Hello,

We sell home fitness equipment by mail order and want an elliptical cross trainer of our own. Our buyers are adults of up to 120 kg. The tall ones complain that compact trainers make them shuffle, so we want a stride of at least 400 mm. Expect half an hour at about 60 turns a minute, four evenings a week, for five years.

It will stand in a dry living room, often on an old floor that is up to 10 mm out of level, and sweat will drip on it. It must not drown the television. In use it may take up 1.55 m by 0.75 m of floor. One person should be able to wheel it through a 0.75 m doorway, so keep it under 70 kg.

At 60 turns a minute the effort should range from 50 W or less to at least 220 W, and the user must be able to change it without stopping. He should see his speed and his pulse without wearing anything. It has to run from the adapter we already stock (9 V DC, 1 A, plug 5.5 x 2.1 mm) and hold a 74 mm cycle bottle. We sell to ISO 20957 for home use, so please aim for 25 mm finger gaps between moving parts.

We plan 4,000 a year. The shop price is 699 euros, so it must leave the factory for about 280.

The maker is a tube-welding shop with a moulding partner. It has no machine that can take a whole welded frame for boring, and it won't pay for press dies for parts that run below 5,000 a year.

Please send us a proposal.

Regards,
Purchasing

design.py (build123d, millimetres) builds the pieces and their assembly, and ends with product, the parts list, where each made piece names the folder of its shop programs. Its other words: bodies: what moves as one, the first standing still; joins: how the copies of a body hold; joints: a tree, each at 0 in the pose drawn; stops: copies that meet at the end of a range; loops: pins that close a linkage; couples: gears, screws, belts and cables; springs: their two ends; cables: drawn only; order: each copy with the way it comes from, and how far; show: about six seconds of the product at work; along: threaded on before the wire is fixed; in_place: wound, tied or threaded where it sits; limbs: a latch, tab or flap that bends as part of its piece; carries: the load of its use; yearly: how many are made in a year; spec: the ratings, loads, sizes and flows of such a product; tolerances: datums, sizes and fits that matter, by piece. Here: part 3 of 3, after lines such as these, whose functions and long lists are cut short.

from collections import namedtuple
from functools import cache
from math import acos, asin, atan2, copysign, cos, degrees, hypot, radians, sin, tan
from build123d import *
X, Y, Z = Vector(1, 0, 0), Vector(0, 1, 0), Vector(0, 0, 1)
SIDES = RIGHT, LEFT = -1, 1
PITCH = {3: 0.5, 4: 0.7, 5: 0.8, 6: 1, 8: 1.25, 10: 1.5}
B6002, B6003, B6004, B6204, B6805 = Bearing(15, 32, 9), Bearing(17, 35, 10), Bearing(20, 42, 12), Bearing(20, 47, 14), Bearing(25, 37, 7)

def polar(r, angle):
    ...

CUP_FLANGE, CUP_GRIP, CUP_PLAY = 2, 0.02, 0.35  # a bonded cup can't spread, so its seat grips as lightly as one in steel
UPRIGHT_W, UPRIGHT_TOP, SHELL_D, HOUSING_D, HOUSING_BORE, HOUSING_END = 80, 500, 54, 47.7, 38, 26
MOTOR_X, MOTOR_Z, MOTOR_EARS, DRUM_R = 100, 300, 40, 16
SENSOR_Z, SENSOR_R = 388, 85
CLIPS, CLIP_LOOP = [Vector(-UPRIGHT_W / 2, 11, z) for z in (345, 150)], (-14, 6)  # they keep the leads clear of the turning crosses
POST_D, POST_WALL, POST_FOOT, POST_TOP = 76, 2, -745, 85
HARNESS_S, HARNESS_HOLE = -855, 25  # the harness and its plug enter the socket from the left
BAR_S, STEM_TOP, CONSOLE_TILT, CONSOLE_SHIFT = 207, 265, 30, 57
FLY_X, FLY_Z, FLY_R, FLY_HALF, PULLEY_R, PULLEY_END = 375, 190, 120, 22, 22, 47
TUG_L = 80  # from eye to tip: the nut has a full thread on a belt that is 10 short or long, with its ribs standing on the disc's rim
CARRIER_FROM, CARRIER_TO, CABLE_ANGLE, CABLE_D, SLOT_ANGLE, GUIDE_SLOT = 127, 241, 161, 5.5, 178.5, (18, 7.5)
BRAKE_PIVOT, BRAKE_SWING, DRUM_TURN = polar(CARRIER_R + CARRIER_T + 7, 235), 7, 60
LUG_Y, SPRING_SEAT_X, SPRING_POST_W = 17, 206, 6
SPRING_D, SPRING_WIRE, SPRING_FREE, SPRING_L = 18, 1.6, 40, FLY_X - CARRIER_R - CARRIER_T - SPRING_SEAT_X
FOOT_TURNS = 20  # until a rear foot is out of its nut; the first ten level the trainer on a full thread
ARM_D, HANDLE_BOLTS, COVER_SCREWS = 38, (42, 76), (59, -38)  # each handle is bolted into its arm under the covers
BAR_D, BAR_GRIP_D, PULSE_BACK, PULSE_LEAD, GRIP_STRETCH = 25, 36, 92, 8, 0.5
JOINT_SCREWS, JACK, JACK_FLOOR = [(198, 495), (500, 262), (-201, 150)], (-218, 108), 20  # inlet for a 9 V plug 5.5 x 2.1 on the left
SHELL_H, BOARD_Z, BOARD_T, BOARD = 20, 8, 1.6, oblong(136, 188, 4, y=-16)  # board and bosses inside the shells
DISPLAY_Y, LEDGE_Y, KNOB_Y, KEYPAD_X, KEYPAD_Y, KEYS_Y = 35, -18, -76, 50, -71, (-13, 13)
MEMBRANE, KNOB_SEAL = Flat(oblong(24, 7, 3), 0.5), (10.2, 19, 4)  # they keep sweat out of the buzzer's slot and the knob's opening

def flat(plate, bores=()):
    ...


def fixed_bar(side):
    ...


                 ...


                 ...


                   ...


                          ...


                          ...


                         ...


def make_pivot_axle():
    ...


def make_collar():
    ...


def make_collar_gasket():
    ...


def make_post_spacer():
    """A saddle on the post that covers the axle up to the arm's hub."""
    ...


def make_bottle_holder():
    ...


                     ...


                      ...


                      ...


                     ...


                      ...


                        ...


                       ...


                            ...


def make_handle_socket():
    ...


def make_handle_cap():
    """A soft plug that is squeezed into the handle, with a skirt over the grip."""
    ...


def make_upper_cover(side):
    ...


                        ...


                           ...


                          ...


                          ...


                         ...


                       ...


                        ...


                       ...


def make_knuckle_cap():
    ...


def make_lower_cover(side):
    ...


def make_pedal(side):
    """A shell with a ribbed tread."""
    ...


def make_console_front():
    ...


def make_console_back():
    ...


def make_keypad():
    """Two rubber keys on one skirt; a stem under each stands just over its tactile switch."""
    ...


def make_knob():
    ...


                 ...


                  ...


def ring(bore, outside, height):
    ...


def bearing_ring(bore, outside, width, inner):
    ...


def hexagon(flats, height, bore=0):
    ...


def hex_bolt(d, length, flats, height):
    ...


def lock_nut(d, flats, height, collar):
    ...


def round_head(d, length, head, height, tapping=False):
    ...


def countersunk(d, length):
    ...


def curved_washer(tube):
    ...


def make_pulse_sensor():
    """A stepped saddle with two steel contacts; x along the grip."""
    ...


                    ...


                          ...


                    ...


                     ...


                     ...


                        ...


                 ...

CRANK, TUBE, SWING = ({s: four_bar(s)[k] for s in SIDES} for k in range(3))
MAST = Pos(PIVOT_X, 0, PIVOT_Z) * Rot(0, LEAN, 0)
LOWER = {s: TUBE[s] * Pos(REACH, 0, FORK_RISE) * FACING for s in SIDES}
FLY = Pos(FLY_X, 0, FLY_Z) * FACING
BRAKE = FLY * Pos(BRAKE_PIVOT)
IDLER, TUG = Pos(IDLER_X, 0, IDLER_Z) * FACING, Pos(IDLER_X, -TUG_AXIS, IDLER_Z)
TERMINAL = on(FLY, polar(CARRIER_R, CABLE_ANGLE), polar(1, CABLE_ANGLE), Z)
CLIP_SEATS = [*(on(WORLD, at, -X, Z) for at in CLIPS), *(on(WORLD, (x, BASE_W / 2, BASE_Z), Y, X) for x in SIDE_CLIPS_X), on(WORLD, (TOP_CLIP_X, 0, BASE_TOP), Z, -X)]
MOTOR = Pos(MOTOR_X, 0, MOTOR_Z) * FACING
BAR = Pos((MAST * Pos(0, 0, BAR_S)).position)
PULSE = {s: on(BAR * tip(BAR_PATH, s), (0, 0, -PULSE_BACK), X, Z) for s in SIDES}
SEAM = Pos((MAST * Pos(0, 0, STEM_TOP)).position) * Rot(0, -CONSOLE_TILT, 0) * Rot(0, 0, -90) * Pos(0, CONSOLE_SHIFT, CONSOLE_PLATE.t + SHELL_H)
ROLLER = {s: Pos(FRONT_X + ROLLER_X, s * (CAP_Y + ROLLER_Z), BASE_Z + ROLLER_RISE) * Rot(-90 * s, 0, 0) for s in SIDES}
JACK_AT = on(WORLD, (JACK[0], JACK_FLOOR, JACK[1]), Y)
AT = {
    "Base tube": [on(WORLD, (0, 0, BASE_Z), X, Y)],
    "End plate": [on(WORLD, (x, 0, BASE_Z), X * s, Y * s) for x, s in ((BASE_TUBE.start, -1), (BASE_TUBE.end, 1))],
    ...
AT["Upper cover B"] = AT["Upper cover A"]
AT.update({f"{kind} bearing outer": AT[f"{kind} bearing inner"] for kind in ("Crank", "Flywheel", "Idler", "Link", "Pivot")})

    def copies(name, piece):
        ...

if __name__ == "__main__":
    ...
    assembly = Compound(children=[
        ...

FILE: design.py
        *copies("Base screw", round_head(4, 10, 8, 3.1)),  # Base screw
        *copies("Cover screw", round_head(4.2, 9.5, 8, 3.5, True)),  # Cover screw
        *copies("Joint screw", round_head(4.2, 16, 8, 3.5, True)),  # Joint screw
        *copies("Seam screw", round_head(4.2, 19, 8, 3.5, True)),  # Seam screw
        *copies("Power jack", make_jack()),  # Power jack
        *copies("Jack nut", hexagon(13, 4, 8)),  # Jack nut
        *copies("Post", make_post()),  # Post
        *copies("Pivot axle", make_pivot_axle()),  # Pivot axle
        *copies("Post nut", make_post_nut()),  # Post nut
        *copies("Post washer", curved_washer(POST_D)),  # Post washer
        *copies("Post screw", round_head(8, 20, 14, 4.4)),  # Post screw
        *copies("Collar", make_collar()),  # Collar
        *copies("Collar gasket", make_collar_gasket()),  # Collar gasket
        *copies("Post spacer", make_post_spacer()),  # Post spacer
        *copies("Bottle holder", make_bottle_holder()),  # Bottle holder

        *copies("Holder screw", round_head(4.2, 16, 8, 3.5, True)),  # Holder screw
        *copies("Stem", make_stem()),  # Stem
        *copies("Spigot", make_spigot()),  # Spigot
        *copies("Console plate", make_console_plate()),  # Console plate
        *copies("Right fixed bar", make_fixed_bar(RIGHT)),  # Right fixed bar
        *copies("Left fixed bar", make_fixed_bar(LEFT)),  # Left fixed bar
        *copies("Right bar grip", make_bar_grip(RIGHT)),  # Right bar grip
        *copies("Left bar grip", make_bar_grip(LEFT)),  # Left bar grip
        *copies("Bar plug", make_bar_plug()),  # Bar plug
        *copies("Pulse sensor", make_pulse_sensor()),  # Pulse sensor
        *copies("Pulse screw", round_head(2.9, 13, 5.5, 2.4, True)),  # Pulse screw
        *copies("Upper hub", make_upper_hub()),  # Upper hub
        *copies("Arm tube", make_arm_tube()),  # Arm tube
        *copies("Handle socket", make_handle_socket()),  # Handle socket
        *copies("Lower hub", make_lower_hub()),  # Lower hub
        *copies("Lower shaft", make_lower_shaft()),  # Lower shaft
        *copies("Link cup", make_link_cup()),  # Link cup
        *copies("Pivot cup", make_pivot_cup()),  # Pivot cup
        *copies("Link bearing inner", bearing_ring(*B6003, True)),  # Link bearing inner
        *copies("Link bearing outer", bearing_ring(*B6003, False)),  # Link bearing outer
        *copies("Pivot bearing inner", bearing_ring(*B6805, True)),  # Pivot bearing inner
        *copies("Pivot bearing outer", bearing_ring(*B6805, False)),  # Pivot bearing outer
        *copies("Knuckle spacer", make_knuckle_spacer()),  # Knuckle spacer
        *copies("End washer", ring(8.4, 21, 4)),  # End washer
        *copies("End bolt", hex_bolt(8, 20, 13, 5.3)),  # End bolt
        *copies("Right handle", make_handle(RIGHT)),  # Right handle
        *copies("Left handle", make_handle(LEFT)),  # Left handle
        *copies("Right handle grip", make_handle_grip(RIGHT)),  # Right handle grip
        *copies("Left handle grip", make_handle_grip(LEFT)),  # Left handle grip
        *copies("Handle cap", make_handle_cap()),  # Handle cap
        *copies("Handle bolt", round_head(8, 50, 14, 4.4)),  # Handle bolt
        *copies("Handle washer", curved_washer(ARM_D)),  # Handle washer
        *copies("Handle nut", lock_nut(8, 13, 6.8, 2.4)),  # Handle nut
        *copies("Upper cover A", make_upper_cover(RIGHT)),  # Upper cover A
        *copies("Upper cover B", make_upper_cover(LEFT)),  # Upper cover B
        *copies("Upper cover screw", round_head(4.2, 16, 8, 3.5, True)),  # Upper cover screw
        *copies("Knuckle hub", make_knuckle_hub()),  # Knuckle hub
        *copies("Knuckle cheek", make_knuckle_cheek()),  # Knuckle cheek
        *copies("Knuckle cap", make_knuckle_cap()),  # Knuckle cap
        *copies("Pedal tube", make_pedal_tube()),  # Pedal tube
        *copies("Swivel sleeve", make_swivel_sleeve()),  # Swivel sleeve
        *copies("Swivel bush", make_swivel_bush()),  # Swivel bush
        *copies("Swivel shaft", make_swivel_shaft()),  # Swivel shaft
        *copies("Swivel bolt", round_head(8, 70, 14, 4.4)),  # Swivel bolt
        *copies("Fork cheek", make_fork_cheek()),  # Fork cheek
        *copies("Fork bolt", round_head(8, 80, 14, 4.4)),  # Fork bolt
        *copies("Link nut", lock_nut(8, 13, 6.8, 2.4)),  # Link nut
        *copies("Pedal plate", make_pedal_plate()),  # Pedal plate
        *copies("Right pedal", make_pedal(RIGHT)),  # Right pedal
        *copies("Left pedal", make_pedal(LEFT)),  # Left pedal
        *copies("Pedal screw", countersunk(6, 12)),  # Pedal screw
        *copies("Lower cover A", make_lower_cover(RIGHT)),  # Lower cover A
        *copies("Lower cover B", make_lower_cover(LEFT)),  # Lower cover B
        *copies("Lower cover screw", round_head(4.2, 9.5, 8, 3.5, True)),  # Lower cover screw
        *copies("Nose screw", round_head(4.2, 19, 8, 3.5, True)),  # Nose screw
        *copies("Console front", make_console_front()),  # Console front
        *copies("Console back", make_console_back()),  # Console back
        *copies("Lens", make_lens()),  # Lens
        *copies("Buzzer membrane", flat(MEMBRANE)),  # Buzzer membrane
        *copies("Knob seal", ring(*KNOB_SEAL)),  # Knob seal
        *copies("Keypad", make_keypad()),  # Keypad
        *copies("Board", make_board()),  # Board
        *copies("Display", make_display()),  # Display
        *copies("Encoder", make_encoder()),  # Encoder
        *copies("Encoder shaft", make_encoder_shaft()),  # Encoder shaft
        *copies("Knob", make_knob()),  # Knob
        *copies("Board screw", round_head(2.9, 9.5, 5.5, 2.4, True)),  # Board screw
        *copies("Shell screw", round_head(2.9, 13, 5.5, 2.4, True)),  # Shell screw
        *copies("Console screw", round_head(4.2, 16, 8, 3.5, True)),  # Console screw
    ])


# ======== The product
def made(material, finish, *names):
    return {name: {"folder": name.lower().replace(" ", "_"), "material": material, "finish": finish} for name in names}


def bought(what, *names, **more):
    return {name: {"bought": what, **more} for name in names}


def pair(name):
    return f"Right {name}", f"Left {name}"


def thread(d, start, end, male=False):
    return {"male": male, "d": d, "pitch": PITCH[d], "from": [0, 0, start], "to": [0, 0, end]}


def of(name, side=0, *which):
    """The names of a piece's copies: all, those of one side, or some of these."""
    if name not in AT:
        return [f"{pair(name)[s == LEFT]}-1" for s in SIDES if side in (0, s)]
    names = [f"{name}-{k + 1}" for k in range(len(AT[name]))]
    names = {0: names, RIGHT: names[:len(names) // 2], LEFT: names[len(names) // 2:]}[side]
    return [names[k] for k in which] or names


def all_of(side, *names):
    return [copy for name in names for copy in of(name, side)]


def join(kind, many, few):
    """Each of the first copies with its share of the second."""
    many, few = (of(x) if isinstance(x, str) else x for x in (many, few))
    return [[copy, few[k * len(few) // len(many)], kind] for k, copy in enumerate(many)]


def toward(frame, way):
    return (frame * Pos(way)).position - frame.position


def put(names, way=1, travel=60):
    """Steps that put copies in from a direction, or from their own +z (1) or -z (-1)."""
    steps = {}
    for copy in of(names) if isinstance(names, str) else names:
        name, _, k = copy.rpartition("-")
        side = way if isinstance(way, Vector) else toward(AT[name][int(k) - 1], Z * way)
        steps.setdefault(tuple(round(v, 5) for v in side.normalized()), []).append(copy)
    return [{"put": copies, "from": side, "travel": travel} for side, copies in steps.items()]


def group(name, steps, way, travel):
    return [{"group": name, "steps": steps}, {"put": [f"@{name}"], "from": way, "travel": travel}]


def first(names):
    return [{"put": names}]


def bearings(kind, side, k, way=1):
    return put(of(f"{kind} bearing inner", side, k) + of(f"{kind} bearing outer", side, k), way)


def cupped(kind, side, k):
    return put(of(f"{kind} cup", side, k)) + bearings(kind, side, k)


def cross_steps(s):
    cross = [*first(of("Cross bar", s)), *put(of("Cross hub", s)), *put(of("Cross arm", s)), *put(of("Crank block", s)), *put(of("Spring pin", s)), *(put("Speed magnet") if s == LEFT else [])]
    return [*group(f"cross {s}", cross, Y * s, 100), *put(of("End washer", s, 2)), *put(of("End bolt", s, 2)), *put(of("Disc", s)), *put(of("Disc screw", s)), *put(of("Disc plug", s))]


def wheel_cap_steps(s):
    return group(f"wheel cap {s}", [*first(of("wheel cap", s)), *put(of("Roller", s), X, 80), *put(of("Roller pin", s))], Y * s, 130)


def linkage_steps(s):
    up, out = toward(SWING[s], Z), Y * s
    arm = [*first(of("Upper hub", s)), *put(of("Arm tube", s), -up), *put(of("Handle socket", s), up), *put(of("Lower hub", s), -up),
           *cupped("Pivot", s, 0), *cupped("Link", s, 0), *cupped("Link", s, 1), *put(of("Lower shaft", s), -1, 80), *cupped("Link", s, 2)]
    knuckle = [*first(of("Knuckle hub", s)), *put(of("Knuckle cheek", s)), *cupped("Link", s, 4), *put(of("Knuckle spacer", s)), *cupped("Link", s, 3)]
    tube = [*first(of("Pedal tube", s)), *put(of("Swivel sleeve", s)), *put(of("Fork cheek", s)), *put(of("Pedal plate", s)), *put(of("Swivel bush", s)), *put(of("Swivel shaft", s))]
    lever = [*first(of("handle", s)), {"put": of("handle grip", s), "along": of("handle", s)[0]}, *put(of("Handle cap", s))]
    link = [{"group": f"arm {s}", "steps": arm}, {"put": [f"@arm {s}"]}, *group(f"pedal tube {s}", tube, toward(TUBE[s], -Z), 80), *put(of("Fork bolt", s), 1, 85),
            *group(f"knuckle {s}", knuckle, toward(TUBE[s], -X), 80), *put(of("Swivel bolt", s), 1, 80), *put(of("Link nut", s)),
            *put(of("Lower cover A", s)), *put(of("Lower cover B", s), -1), *put(of("Lower cover screw", s)), *put(of("Nose screw", s), 1, 100)]
    return [*group(f"short crank {s}", first(of("Short crank", s)) + put(of("Crank pin", s)), out, 60),
            *put(of("Crank screw", s)), *put(of("Crank cover", s), 1, 110), *put(of("Crank cover screw", s)), *put(of("Post spacer", s), 1, 165),
            *group(f"linkage {s}", link, out, 120), *put(of("End washer", s, 0, 1)), *put(of("End bolt", s, 0, 1)), *put(of("Knuckle cap", s)),
            *put(of("pedal", s)), *put(of("Pedal screw", s)),
            *group(f"handle {s}", lever, up, 80), *put(of("Handle bolt", s)), *put(of("Handle washer", s)), *put(of("Handle nut", s)),
            *put(of("Upper cover A", s)), *put(of("Upper cover B", s), -1), *put(of("Upper cover screw", s))]


def spot(frame, x=0, y=0, z=0):
    return (frame * Pos(x, y, z)).position


def hinge(name, on_body, frame, axis=Y, **more):
    return {"name": name, "type": "hinge", "on": on_body, "moves": name, "at": frame.position, "axis": axis, **more}


def cable(d, *points):
    """A lead on the frame through points, heading from each to the next."""
    corners = [Vector(p) for p in points]
    points = corners[:1] + [p for a, b in zip(corners, corners[1:]) for p in (b + (a - b).normalized() * 25, b)[(b - a).length < 80:]]
    ways = [(b - a).normalized() for a, b in zip(points, points[1:])]
    return {"d": d, "finish": "black rubber", "through": [["frame", p, way] for p, way in zip(points, ways + ways[-1:])]}


def inside_bar(side):
    """Points along the middle of a fixed bar, from its grip to the stem."""
    path = FilletPolyline(*fixed_bar(side).points, radius=fixed_bar(side).radius)
    return [BAR.position + path @ (k / 12) for k in range(8, -1, -1)]


HAND = {RIGHT: "right", LEFT: "left"}
MAST_UP, FACE = toward(MAST, Z), toward(SEAM, Z)
HARNESS_PLUG, PULSE_PLUG = (-30, -30), (30, -30)  # on the back of the board
INTO_CONSOLE = [spot(SEAM, 0, -CONSOLE_SHIFT, -SHELL_H - 10), spot(SEAM, 0, -CONSOLE_SHIFT, -10)]
THROUGH_CLIP = [[spot(at, x, *CLIP_LOOP) for x in ((12, 0, -12) if k < 2 or k > 3 else (-12, 0, 12))] for k, at in enumerate(CLIP_SEATS)]
RISER = [spot(AT["Grommet"][0], z=14), *(spot(MAST, *p) for p in ((0, 22, HARNESS_S), (0, 0, HARNESS_S + 40), (18, 12, POST_FOOT), (18, 12, POST_TOP + 20), (18, 0, BAR_S - 40))),
         *INTO_CONSOLE, spot(SEAM, *HARNESS_PLUG, BOARD_Z)]
ALONG_BASE = [(-92, 30, 68), *THROUGH_CLIP[2], *THROUGH_CLIP[3], (424, 31, 51), (434, 27, 61), (448, 16, 61), *THROUGH_CLIP[4], (695, 24, 70), (738, 52, 84), *RISER]
DOWN_UPRIGHT = [(-UPRIGHT_W / 2 - 20, 0, SENSOR_Z - 12), *THROUGH_CLIP[0], *THROUGH_CLIP[1], (-80, 10, 85), *ALONG_BASE]
STEEL, PAINT, ZINC = "mild steel S235", "silver grey paint", "zinc steel"

product = {
    "name": "Elliptical cross trainer",
    "yearly": 4000,
    "pieces": {
        **made(STEEL, PAINT, "Base tube", "End plate", "Shoe", "Upright", "Stay", "Spring post", "Post socket", "Gusset", "Crank shell", "Cover tab", "Brake lug", "Rear stabilizer", "Front stabilizer",
               "Crush sleeve", "Cross bar", "Cross arm", "Crank block", "Post", "Stem", "Spigot", "Console plate", "Upper hub", "Lower hub", "Knuckle hub",
               "Pedal tube", "Swivel sleeve", "Fork cheek", "Pedal plate", "Magnet carrier", "Brake sleeve"),
        **made("structural steel S355", PAINT, "Foot plate", *pair("flywheel bracket"), "Cross hub", "Short crank", "Crank pin", "Pivot axle", "Knuckle cheek",
               "Arm tube", "Handle socket", *pair("handle"), *pair("fixed bar")),
        **made(STEEL, ZINC, "Idler stud", "Knuckle spacer", "Lower shaft", "Swivel shaft"), **made(STEEL, "blackened steel", "Crank housing"),
        **made("PBT-GF30", "black plastic", "Link cup", "Pivot cup"),
        **made("steel C45", "blackened steel", "Flywheel axle"), **made("alloy steel 42CrMo4", "blackened steel", "Crank axle"),
        **made("cast iron", "black paint", "Flywheel"), **made("aluminium 1050-H14", "aluminium", "Brake band"), **made("spring steel", "blackened steel", "Brake spring"),
        **made("PP", "#3c4046 plastic", *pair("main cover"), *pair("front cover")),
        **made("ABS", "#3c4046 plastic", "Collar", "Upper cover A", "Upper cover B", "Lower cover A", "Lower cover B", "Crank cover", "Post spacer", "Console front", "Console back"),
        **made("ABS", "#a9adb3 plastic", "Disc", "Knob"), **made("PP", "#a9adb3 plastic", "Disc plug"),
        **made("PP", "black plastic", *pair("pedal"), "Leveller cap", *pair("wheel cap"), "Roller", "Bottle holder"), **made("TPE", "black plastic", "Handle cap", "Knuckle cap"),
        **made("foam", "black rubber", *pair("handle grip"), *pair("bar grip")), **made("rubber EPDM", "black rubber", "Collar gasket"),
        **made("silicone", "light grey plastic", "Keypad"), **made("acrylic", "clear", "Lens"), **made("FR4", "green plastic", "Board"),
        # Link and pivot bearings have the radial clearance C3, which their names leave out
        **bought("BEARING 6004", "Crank bearing inner", "Crank bearing outer"), **bought("BEARING 6003", "Link bearing inner", "Link bearing outer"),
        **bought("BEARING 6002", "Flywheel bearing inner", "Flywheel bearing outer"), **bought("BEARING 6805", "Pivot bearing inner", "Pivot bearing outer"),
        **bought("BEARING 6204", "Idler bearing inner", "Idler bearing outer"),
        # End bolts and crank, disc, idler, pedal, post and band screws have a locking patch that their names leave out
        **bought("ISO4017 M10x60", "Stabilizer bolt"), **bought("ISO7089 M10", "Stabilizer washer"), **bought("ISO4017 M8x20", "End bolt"),
        **bought("ISO7380 M8x20", "Post screw"), **bought("ISO7380 M8x25", "Idler screw"), **bought("ISO7380 M8x50", "Handle bolt"), **bought("ISO7380 M8x70", "Swivel bolt"),
        **bought("ISO7380 M8x80", "Fork bolt"), **bought("ISO4017 M6x55", "Stop screw"),
        **bought("ISO7040 M8", "Handle nut", "Link nut", "Axle nut"), **bought("ISO7040 M6", "Stop nut", "Brake pivot nut", "Tug nut"), **bought("ISO4035 M5", "Terminal nut"), **bought("ISO4035 M8x1", "Jack nut"),
        **bought("ISO10642 M3x8", "Band screw"), **bought("ISO7380 M10x30", "Crank screw"), **bought("ISO10642 M6x12", "Pedal screw"), **bought("ISO7045 M5x10", "Disc screw", "Crank cover screw"), **bought("ISO7045 M4x10", "Base screw"),
        **bought("TAPPING 4.2x9.5", "Cover screw", "Lower cover screw", "Cap screw", "Unit screw"), **bought("TAPPING 4.2x19", "Seam screw", "Nose screw"),
        **bought("TAPPING 4.2x16", "Joint screw", "Console screw", "Holder screw", "Upper cover screw"), **bought("TAPPING 2.9x9.5", "Board screw"), **bought("TAPPING 2.9x13", "Shell screw", "Pulse screw"),
        **bought("ISO2338 8x40", "Roller pin"), **bought("spring pin ISO 8752 8 x 20", "Spring pin", material="spring steel", finish="blackened steel"),
        **bought("MAGNET 12x5", "Speed magnet"), **bought("JACK 5.5x2.1", "Power jack"),
        **bought("weld nut DIN 929 M10", "Weld nut", material="steel", finish=PAINT, threads=[thread(10, 0, 8)]),
        **bought("rivet nut M8 with reduced head", "Post nut", material="steel", finish=ZINC, threads=[thread(8, -15, 0)]),
        **bought("shoulder screw ISO 7379 8 x 40", "Brake pivot bolt", material="steel", finish="blackened steel", threads=[thread(6, -51, -40, True)]),
        **bought(f"chain tug M6 x {TUG_L} with an eye of 8.4", "Tug", material="steel", finish=ZINC, threads=[thread(6, 24, TUG_L, True)]),
        **bought("end plate for chain tug M6", "Tug plate", material="steel", finish=ZINC), **bought("support washer DIN 988 20 x 28 x 2", "Idler washer", material="steel", finish=ZINC),
        **bought("swaged terminal M5 on wire rope 1.5", "Wire terminal", material="steel", finish=ZINC, threads=[thread(5, -6, 14, True)]),
        **bought("split cable grommet for a hole of 25", "Grommet", material="rubber", finish="black rubber", grams=3),
        **bought("flanged sintered bush ISO 2795 14 x 20 x 14", "Swivel bush", material="sintered bronze", finish="brass"),  # bare bronze
        **bought("rivet nut M8", "Rivet nut", material="steel", finish=ZINC, threads=[thread(8, -10, 1.5)]),
        **bought("levelling foot 72 with M8 stud", "Levelling foot", material="steel stud in a plastic base", finish="black plastic", grams=65, threads=[thread(8, 12, 40, True)]),
        **bought("washer DIN 7349 8.4 x 21 x 4", "End washer", material="steel", finish=ZINC),
        **bought("curved washer M8 for tube 76", "Post washer", material="steel", finish=ZINC), **bought("curved washer M8 for tube 38", "Handle washer", material="steel", finish=ZINC),
        **bought("domed tube plug 25", "Bar plug", material="LDPE", finish="black plastic", grams=5),
        **bought("ribbed belt 6 PJ 1702", "Belt", material="rubber", finish="black rubber", grams=85),
        **bought("ferrite segment magnet R122 x 30 x 10", "Brake magnet", material="ferrite", finish="dark grey plastic", grams=42),
        **bought("worm gear motor 6 V 2 W with cable drum, end stops and potentiometer", "Gear motor", "Cable drum", material="ABS", finish="white plastic", grams=70),  # a steel motor in a plastic gearbox
        **bought("P-clip 9", "Cable clip", material="nylon", finish="black plastic", grams=1),
        **bought("self-adhesive foam ring 10.2 x 19 x 4", "Knob seal", material="foam", finish="black rubber", grams=0.3),
        **bought("self-adhesive acoustic membrane 24 x 7", "Buzzer membrane", material="polyester", finish="white plastic", grams=0.1),
        **bought("reed switch sensor", "Speed sensor", material="ABS", finish="black plastic", grams=8),
        **bought("hand pulse sensor with two contacts", "Pulse sensor", material="ABS", finish="chrome", grams=20),  # only the steel contacts are bright
        **bought("LCD module 124 x 56 x 7.5 with backlight, I2C, 5 V", "Display", material="glass", finish="#8fa79b plastic", grams=70),
        **bought("rotary encoder EC11 with push switch and knurled shaft", "Encoder", "Encoder shaft", material="zinc", finish=ZINC, grams=3),
    },
    "bodies": {
        "frame": [],
        "crank": all_of(0, "Crank axle", "Spring pin", "Crank bearing inner", "Cross hub", "Cross bar", "Cross arm", "Crank block", "Disc", "Disc screw", "Disc plug",
                        "Short crank", "Crank pin", "Crank screw", "Crank cover", "Crank cover screw", "Speed magnet", "Knuckle spacer")
        + [c for s in SIDES for c in of("End washer", s, 1, 2) + of("End bolt", s, 1, 2) + of("Link bearing inner", s, 3, 4)],
        **{f"{HAND[s]} arm": all_of(s, "Upper hub", "Arm tube", "Handle socket", "Lower hub", "handle", "handle grip", "Handle cap", "Handle bolt", "Handle washer", "Handle nut",
                                    "Upper cover A", "Upper cover B", "Upper cover screw")
           + of("Link bearing outer", s, 0, 1, 2) + of("Link cup", s, 0, 1, 2) + all_of(s, "Pivot bearing outer", "Pivot cup") for s in SIDES},
        # Knuckle and pedal tube count as one body; the swivel between them yields a little to a linkage that is out of line
        **{f"{HAND[s]} pedal": all_of(s, "Knuckle hub", "Knuckle cheek", "Knuckle cap", "Pedal tube", "Swivel sleeve", "Swivel bush", "Swivel shaft", "Swivel bolt", "Fork cheek", "Fork bolt",
                                      "Link nut", "Lower shaft", "Pedal plate", "pedal", "Pedal screw", "Lower cover A", "Lower cover B", "Lower cover screw", "Nose screw")
           + of("Link bearing outer", s, 3, 4) + of("Link cup", s, 3, 4) + of("Link bearing inner", s, 1, 2) for s in SIDES},
        **{f"{HAND[s]} roller": of("Roller", s) for s in SIDES}, **{f"{HAND[s]} foot": of("Levelling foot", s) for s in SIDES},
        "flywheel": all_of(0, "Flywheel", "Brake band", "Band screw", "Flywheel bearing outer"), "brake": all_of(0, "Magnet carrier", "Brake sleeve", "Brake magnet", "Wire terminal", "Terminal nut"),
        "idler": of("Idler bearing outer"), "drum": of("Cable drum"), "knob": all_of(0, "Knob", "Encoder shaft"),
    },
    "joins": [
        # MIG welds; the weld nuts are projection-welded
        *join("weld", all_of(0, "End plate", "Foot plate", "Shoe", "Spring post", "Brake lug", "flywheel bracket"), "Base tube"), *join("weld", "End plate", "Foot plate"),
        *join("weld", ["Shoe-1", "Gusset-1"], "Foot plate"),
        *join("weld", all_of(0, "Shoe", "Stay", "Crank shell", "Cover tab"), "Upright"), *join("weld", "Stay", "Shoe"), *join("weld", "Weld nut", "Foot plate"), *join("weld", ["Foot plate-2", "Gusset-1"], "Post socket"),
        *(j for name in ("Cross hub", "Cross arm", "Crank block") for j in join("weld", name, "Cross bar")), *join("weld", "Crank pin", "Short crank"),
        *join("weld", "Crush sleeve", ["Rear stabilizer-1", "Front stabilizer-1"]),
        *join("weld", "Brake sleeve", "Magnet carrier"), *join("weld", "Pivot axle", "Post"), *join("weld", all_of(0, "Spigot", "Console plate", "fixed bar"), "Stem"),
        *join("weld", "Upper hub", "Arm tube"), *join("weld", "Lower hub", "Arm tube"), *join("weld", "Handle socket", "Upper hub"), *join("weld", "Knuckle cheek", "Knuckle hub"),
        *(j for name in ("Swivel sleeve", "Fork cheek", "Pedal plate") for j in join("weld", name, "Pedal tube")),
        # Press fits. The lower shafts' seats are k6 and the spring pins spring open; both are drawn at their nominal size
        *join("press", "Crank bearing outer", "Crank housing"), *join("press", "Crank bearing inner", "Crank axle"), *join("press", "Flywheel bearing outer", "Flywheel"),
        *join("press", "Pivot bearing outer", "Pivot cup"), *join("press", "Link bearing outer", "Link cup"),

        *join("press", "Spring pin", "Crank block"), *join("press", "Spring pin", "Short crank"), *join("press", "Cross hub", "Crank axle"), *join("press", "Swivel bush", "Swivel sleeve"),
        *(j for s in SIDES for j in join("press", of("Link bearing inner", s, 1, 2), of("Lower shaft", s))),
        *join("press", "Knuckle cap", "Knuckle hub"), *join("snap", "Disc plug", "Disc"), *join("press", "Handle cap", "handle"), *join("press", "Bar plug", "fixed bar"),
        *join("press", "handle grip", "handle"), *join("press", "bar grip", "fixed bar"), *join("press", "Roller pin", "wheel cap"), *join("press", "Knob", "Encoder shaft"),
        *join("press", ["Post-1", "Collar-1"], "Collar gasket"), *join("press", "Grommet", "Post socket"), *join("crimp", "Rivet nut", "Rear stabilizer"),
        *join("crimp", "Post nut", ["Post socket-1", "Post socket-1", "Spigot-1"]),
        # Housing and cups are bonded with epoxy that fills the tubes' scatter; each pair of cups sets on a mandrel, in line
        *join("glue", "Crank housing", "Crank shell"), *join("glue", "Pivot cup", "Upper hub"),
        *(j for s in SIDES for j in join("glue", of("Link cup", s), all_of(s, "Upper hub", "Lower hub", "Lower hub", "Knuckle hub", "Knuckle hub"))),
        *join("glue", "Brake magnet", "Magnet carrier"), *join("glue", "Speed magnet", of("Cross bar", LEFT)), *join("glue", ["Lens-1", "Buzzer membrane-1", "Knob seal-1"], "Console front"),
        *join("solder", ["Display-1", "Encoder-1"], "Board"),  # by pins that are not drawn; the display also lies on adhesive tape
    ],

    "joints": [
        hinge("crank", "frame", CRANK[RIGHT]), hinge("flywheel", "frame", FLY), hinge("idler", "frame", IDLER),
        *(hinge(f"{HAND[s]} pedal", "crank", TUBE[s]) for s in SIDES), *(hinge(f"{HAND[s]} arm", "frame", SWING[s]) for s in SIDES),
        *(hinge(f"{HAND[s]} roller", "frame", ROLLER[s]) for s in SIDES),
        *(hinge(f"{HAND[s]} foot", "frame", at, -Z, type="screw", pitch=PITCH[8], range=[0, 360 * FOOT_TURNS], comes_out=True) for s, at in zip(SIDES, AT["Levelling foot"])),
        hinge("drum", "frame", MOTOR, range=[0, DRUM_TURN], holds_by=["Gear motor-1", "Cable drum-1"]),  # the worm holds the cable against the spring
        hinge("brake", "frame", BRAKE, -Y, range=[0, BRAKE_SWING]),
        hinge("knob", "frame", AT["Knob"][0], FACE),  # it also presses in by 0.5, on the encoder's own switch
    ],
    "stops": [{"joint": "brake", "at": 0, "between": ["Magnet carrier-1", "Stop screw-1"]}],  # the maker sets the air gap on this screw and locks it
    "loops": [{"between": [f"{HAND[s]} pedal", f"{HAND[s]} arm"], "at": LOWER[s].position, "axis": Y} for s in SIDES],
    "couples": [{"follows": "flywheel", "drive": "crank", "between": ["Flywheel-1", "Disc-1"], "belt": "Belt-1"},
                {"follows": "idler", "drive": "crank", "between": ["Idler bearing outer-1", "Disc-1"], "belt": "Belt-1", "crossed": True},
                {"follows": "brake", "drive": "drum", "ratio": BRAKE_SWING / DRUM_TURN, "cable": True}],
    "limbs": [{"name": f"key {k}", "of": keypad, "box": [[-13, y - 10, 4.5], [13, y + 10, 14]], "at": spot(at, -13, y, 7), "axis": toward(at, Y), "range": [0, 2.5]}
              for k, ((keypad, at), y) in enumerate([(copy, y) for copy in zip(of("Keypad"), AT["Keypad"]) for y in KEYS_Y], 1)],
    "springs": [{"copy": "Brake spring-1", "from": ["frame", [SPRING_SEAT_X, 0, FLY_Z]], "to": ["brake", [SPRING_SEAT_X + SPRING_L, 0, FLY_Z]]}],
    "cables": [
        # The brake wire hooks into the drum by a nipple, and is set to length by the nuts of its terminal; only its free run is drawn
        {"d": 1.5, "finish": "stainless steel", "through": [["drum", spot(MOTOR * Pos(polar(DRUM_R, CABLE_ANGLE + 90))), toward(TERMINAL, -Z)], ["brake", spot(TERMINAL, z=26), toward(TERMINAL, -Z)]]},
        # The leads of inlet, motor and speed sensor are one harness with a plug in the post's foot; it and the pulse leads plug into tails of the console in the stem
        cable(4, spot(JACK_AT, z=-13), (JACK[0] + 25, 0, JACK[1]), (-125, 15, 76), *ALONG_BASE),
        cable(4, (UPRIGHT_W / 2 + 16, 8, MOTOR_Z + 12), *((s * (UPRIGHT_W / 2 + 20), 8, UPRIGHT_TOP + 20) for s in (1, -1)), *DOWN_UPRIGHT),
        cable(3, (-UPRIGHT_W / 2 - 12, 0, SENSOR_Z), *DOWN_UPRIGHT),
        *(cable(2, spot(PULSE[s], -PULSE_LEAD, 0, BAR_GRIP_D / 2), spot(PULSE[s], -20), *inside_bar(s), *INTO_CONSOLE, spot(SEAM, *PULSE_PLUG, BOARD_Z)) for s in SIDES),
    ],
    # Each weldment is painted before anything is fitted to it, and the harness is laid into its clips before the covers go on
    "order": [
        *first(["Base tube-1"]), *put("End plate"), *put("Foot plate"), *put("Weld nut"), *put("Shoe"), *put("Upright"), *put("Crank shell"), *put("Cover tab", -Y), *put("Stay", X + Z), *put("Spring post"),
        *put("Brake lug", Z), *put(["Right flywheel bracket-1", "Left flywheel bracket-1"]), *put("Post socket"), *put("Gusset", Y), *put(of("Post nut")[:6]), *put("Grommet"),
        *group("bottom bracket", [*first(["Crank housing-1"]), *bearings("Crank", RIGHT, 0), *put("Crank axle", -1, 90), *bearings("Crank", LEFT, 0)], -Y, 100),
        *put(["Gear motor-1", "Cable drum-1"], X), *put("Speed sensor"), *put("Cable clip"), *put("Unit screw"), *put(of("Base screw")[10:]),
        *put("Brake spring"), *group("brake", [*first(["Magnet carrier-1"]), *put("Brake sleeve", -X), *put("Brake magnet", X), *put("Wire terminal"), *put("Terminal nut")], X + Z, 40),
        *put("Brake pivot bolt"), *put("Brake pivot nut"), *put("Stop screw", 1, 85), *put("Stop nut", 1, 15),
        *group("idler", [*first(["Idler stud-1"]), *bearings("Idler", 0, 0), *put("Idler washer")], Z, 100), *put("Tug", -Y), *put("Idler screw"), *put("Tug plate"), *put("Tug nut"),
        {"group": "flywheel", "steps": [*first(["Flywheel-1"]), *put("Brake band"), *put("Band screw"),
                                        *bearings("Flywheel", RIGHT, 0), *put("Flywheel axle", -1, 120), *bearings("Flywheel", LEFT, 0)]},
        {"put": ["@flywheel"], "path": [X * 80, Z * 300]}, *put("Axle nut"),
        *cross_steps(RIGHT), *cross_steps(LEFT),
        {"put": ["Belt-1"], "in_place": "wound"},  # it is endless: hung on the pulley before the flywheel goes in, laid on the disc's rim here and tightened by the idler
        *group("post", [*first(["Post-1"]), *put("Pivot axle", 1, 220), *put("Collar gasket", -1, 240), *put("Collar", -1, 240)], MAST_UP, 280),
        *put(of("Post washer")[:6]), *put(of("Post screw")[:6]),
        *put("Right main cover", -Y, 120), *group("left cover", [*first(["Left main cover-1"]), *put("Power jack"), *put("Jack nut")], Y, 120), *put("Joint screw"),
        *put("Right front cover", -Y, 120), *put("Left front cover", Y, 120), *put("Cover screw", 1, 90), *put(of("Base screw")[:10], 1, 90), *put("Seam screw", 1, 100),
        *group("rear stabilizer", [*first(["Rear stabilizer-1"]), *put(of("Crush sleeve")[:2]), *put("Leveller cap", 1, 120), *put("Rivet nut"), *put("Levelling foot", -1)], -Z, 80),
        *group("front stabilizer", [*first(["Front stabilizer-1"]), *put(of("Crush sleeve")[2:]), *wheel_cap_steps(RIGHT), *wheel_cap_steps(LEFT), *put("Cap screw")], -Z, 80),
        *put("Stabilizer washer"), *put("Stabilizer bolt", 1, 70),
        *linkage_steps(RIGHT), *linkage_steps(LEFT),
        *group("handlebar", [*first(["Stem-1"]), *put("Spigot", -1), *put("Right fixed bar", -Y), *put("Left fixed bar", Y), *put("Console plate"), *put(of("Post nut")[6:]),
                             *({"put": of("bar grip", s), "along": of("fixed bar", s)[0]} for s in SIDES), *put("Bar plug"), *put("Pulse sensor"), *put("Pulse screw")], MAST_UP, 80),
        *put(of("Post washer")[6:], 1, 20), *put(of("Post screw")[6:], 1, 20), *put("Bottle holder", toward(MAST, -X)), *put("Holder screw"),
        *group("console", [*first(["Console front-1"]), *put("Lens"), *put("Buzzer membrane", -1), *put("Keypad", -1),
                           *group("board", [*first(["Board-1"]), *put("Display"), *put(["Encoder-1", "Encoder shaft-1"])], -FACE, 60),
                           *put("Board screw"), *put("Console back"), *put("Shell screw"), *put("Knob seal"), *put("Knob")], FACE, 60),
        *put("Console screw"),
    ],
    "show": [{"move": {"knob": 180, "drum": 40}, "seconds": 1}, {"move": {"crank": 720}, "seconds": 5, "steady": True}],
    "carries": [{"on": of("pedal", s), "newtons": 1325} for s in SIDES],  # a user of 135 kg, who loads one pedal at a time
    "tolerances": {name: {"features": [{"at": [0, 0, -bearing.width / 2], "d": bearing.outside - CUP_GRIP, "size": "JS6"}]} for name, bearing in (("Link cup", B6003), ("Pivot cup", B6805))},
    "spec": {"volts": 9, "watts": 4, "size": [1380, 691, 1650]},  # from a plug-in adapter that is not drawn; the board pulses the motor down to 6 V
}
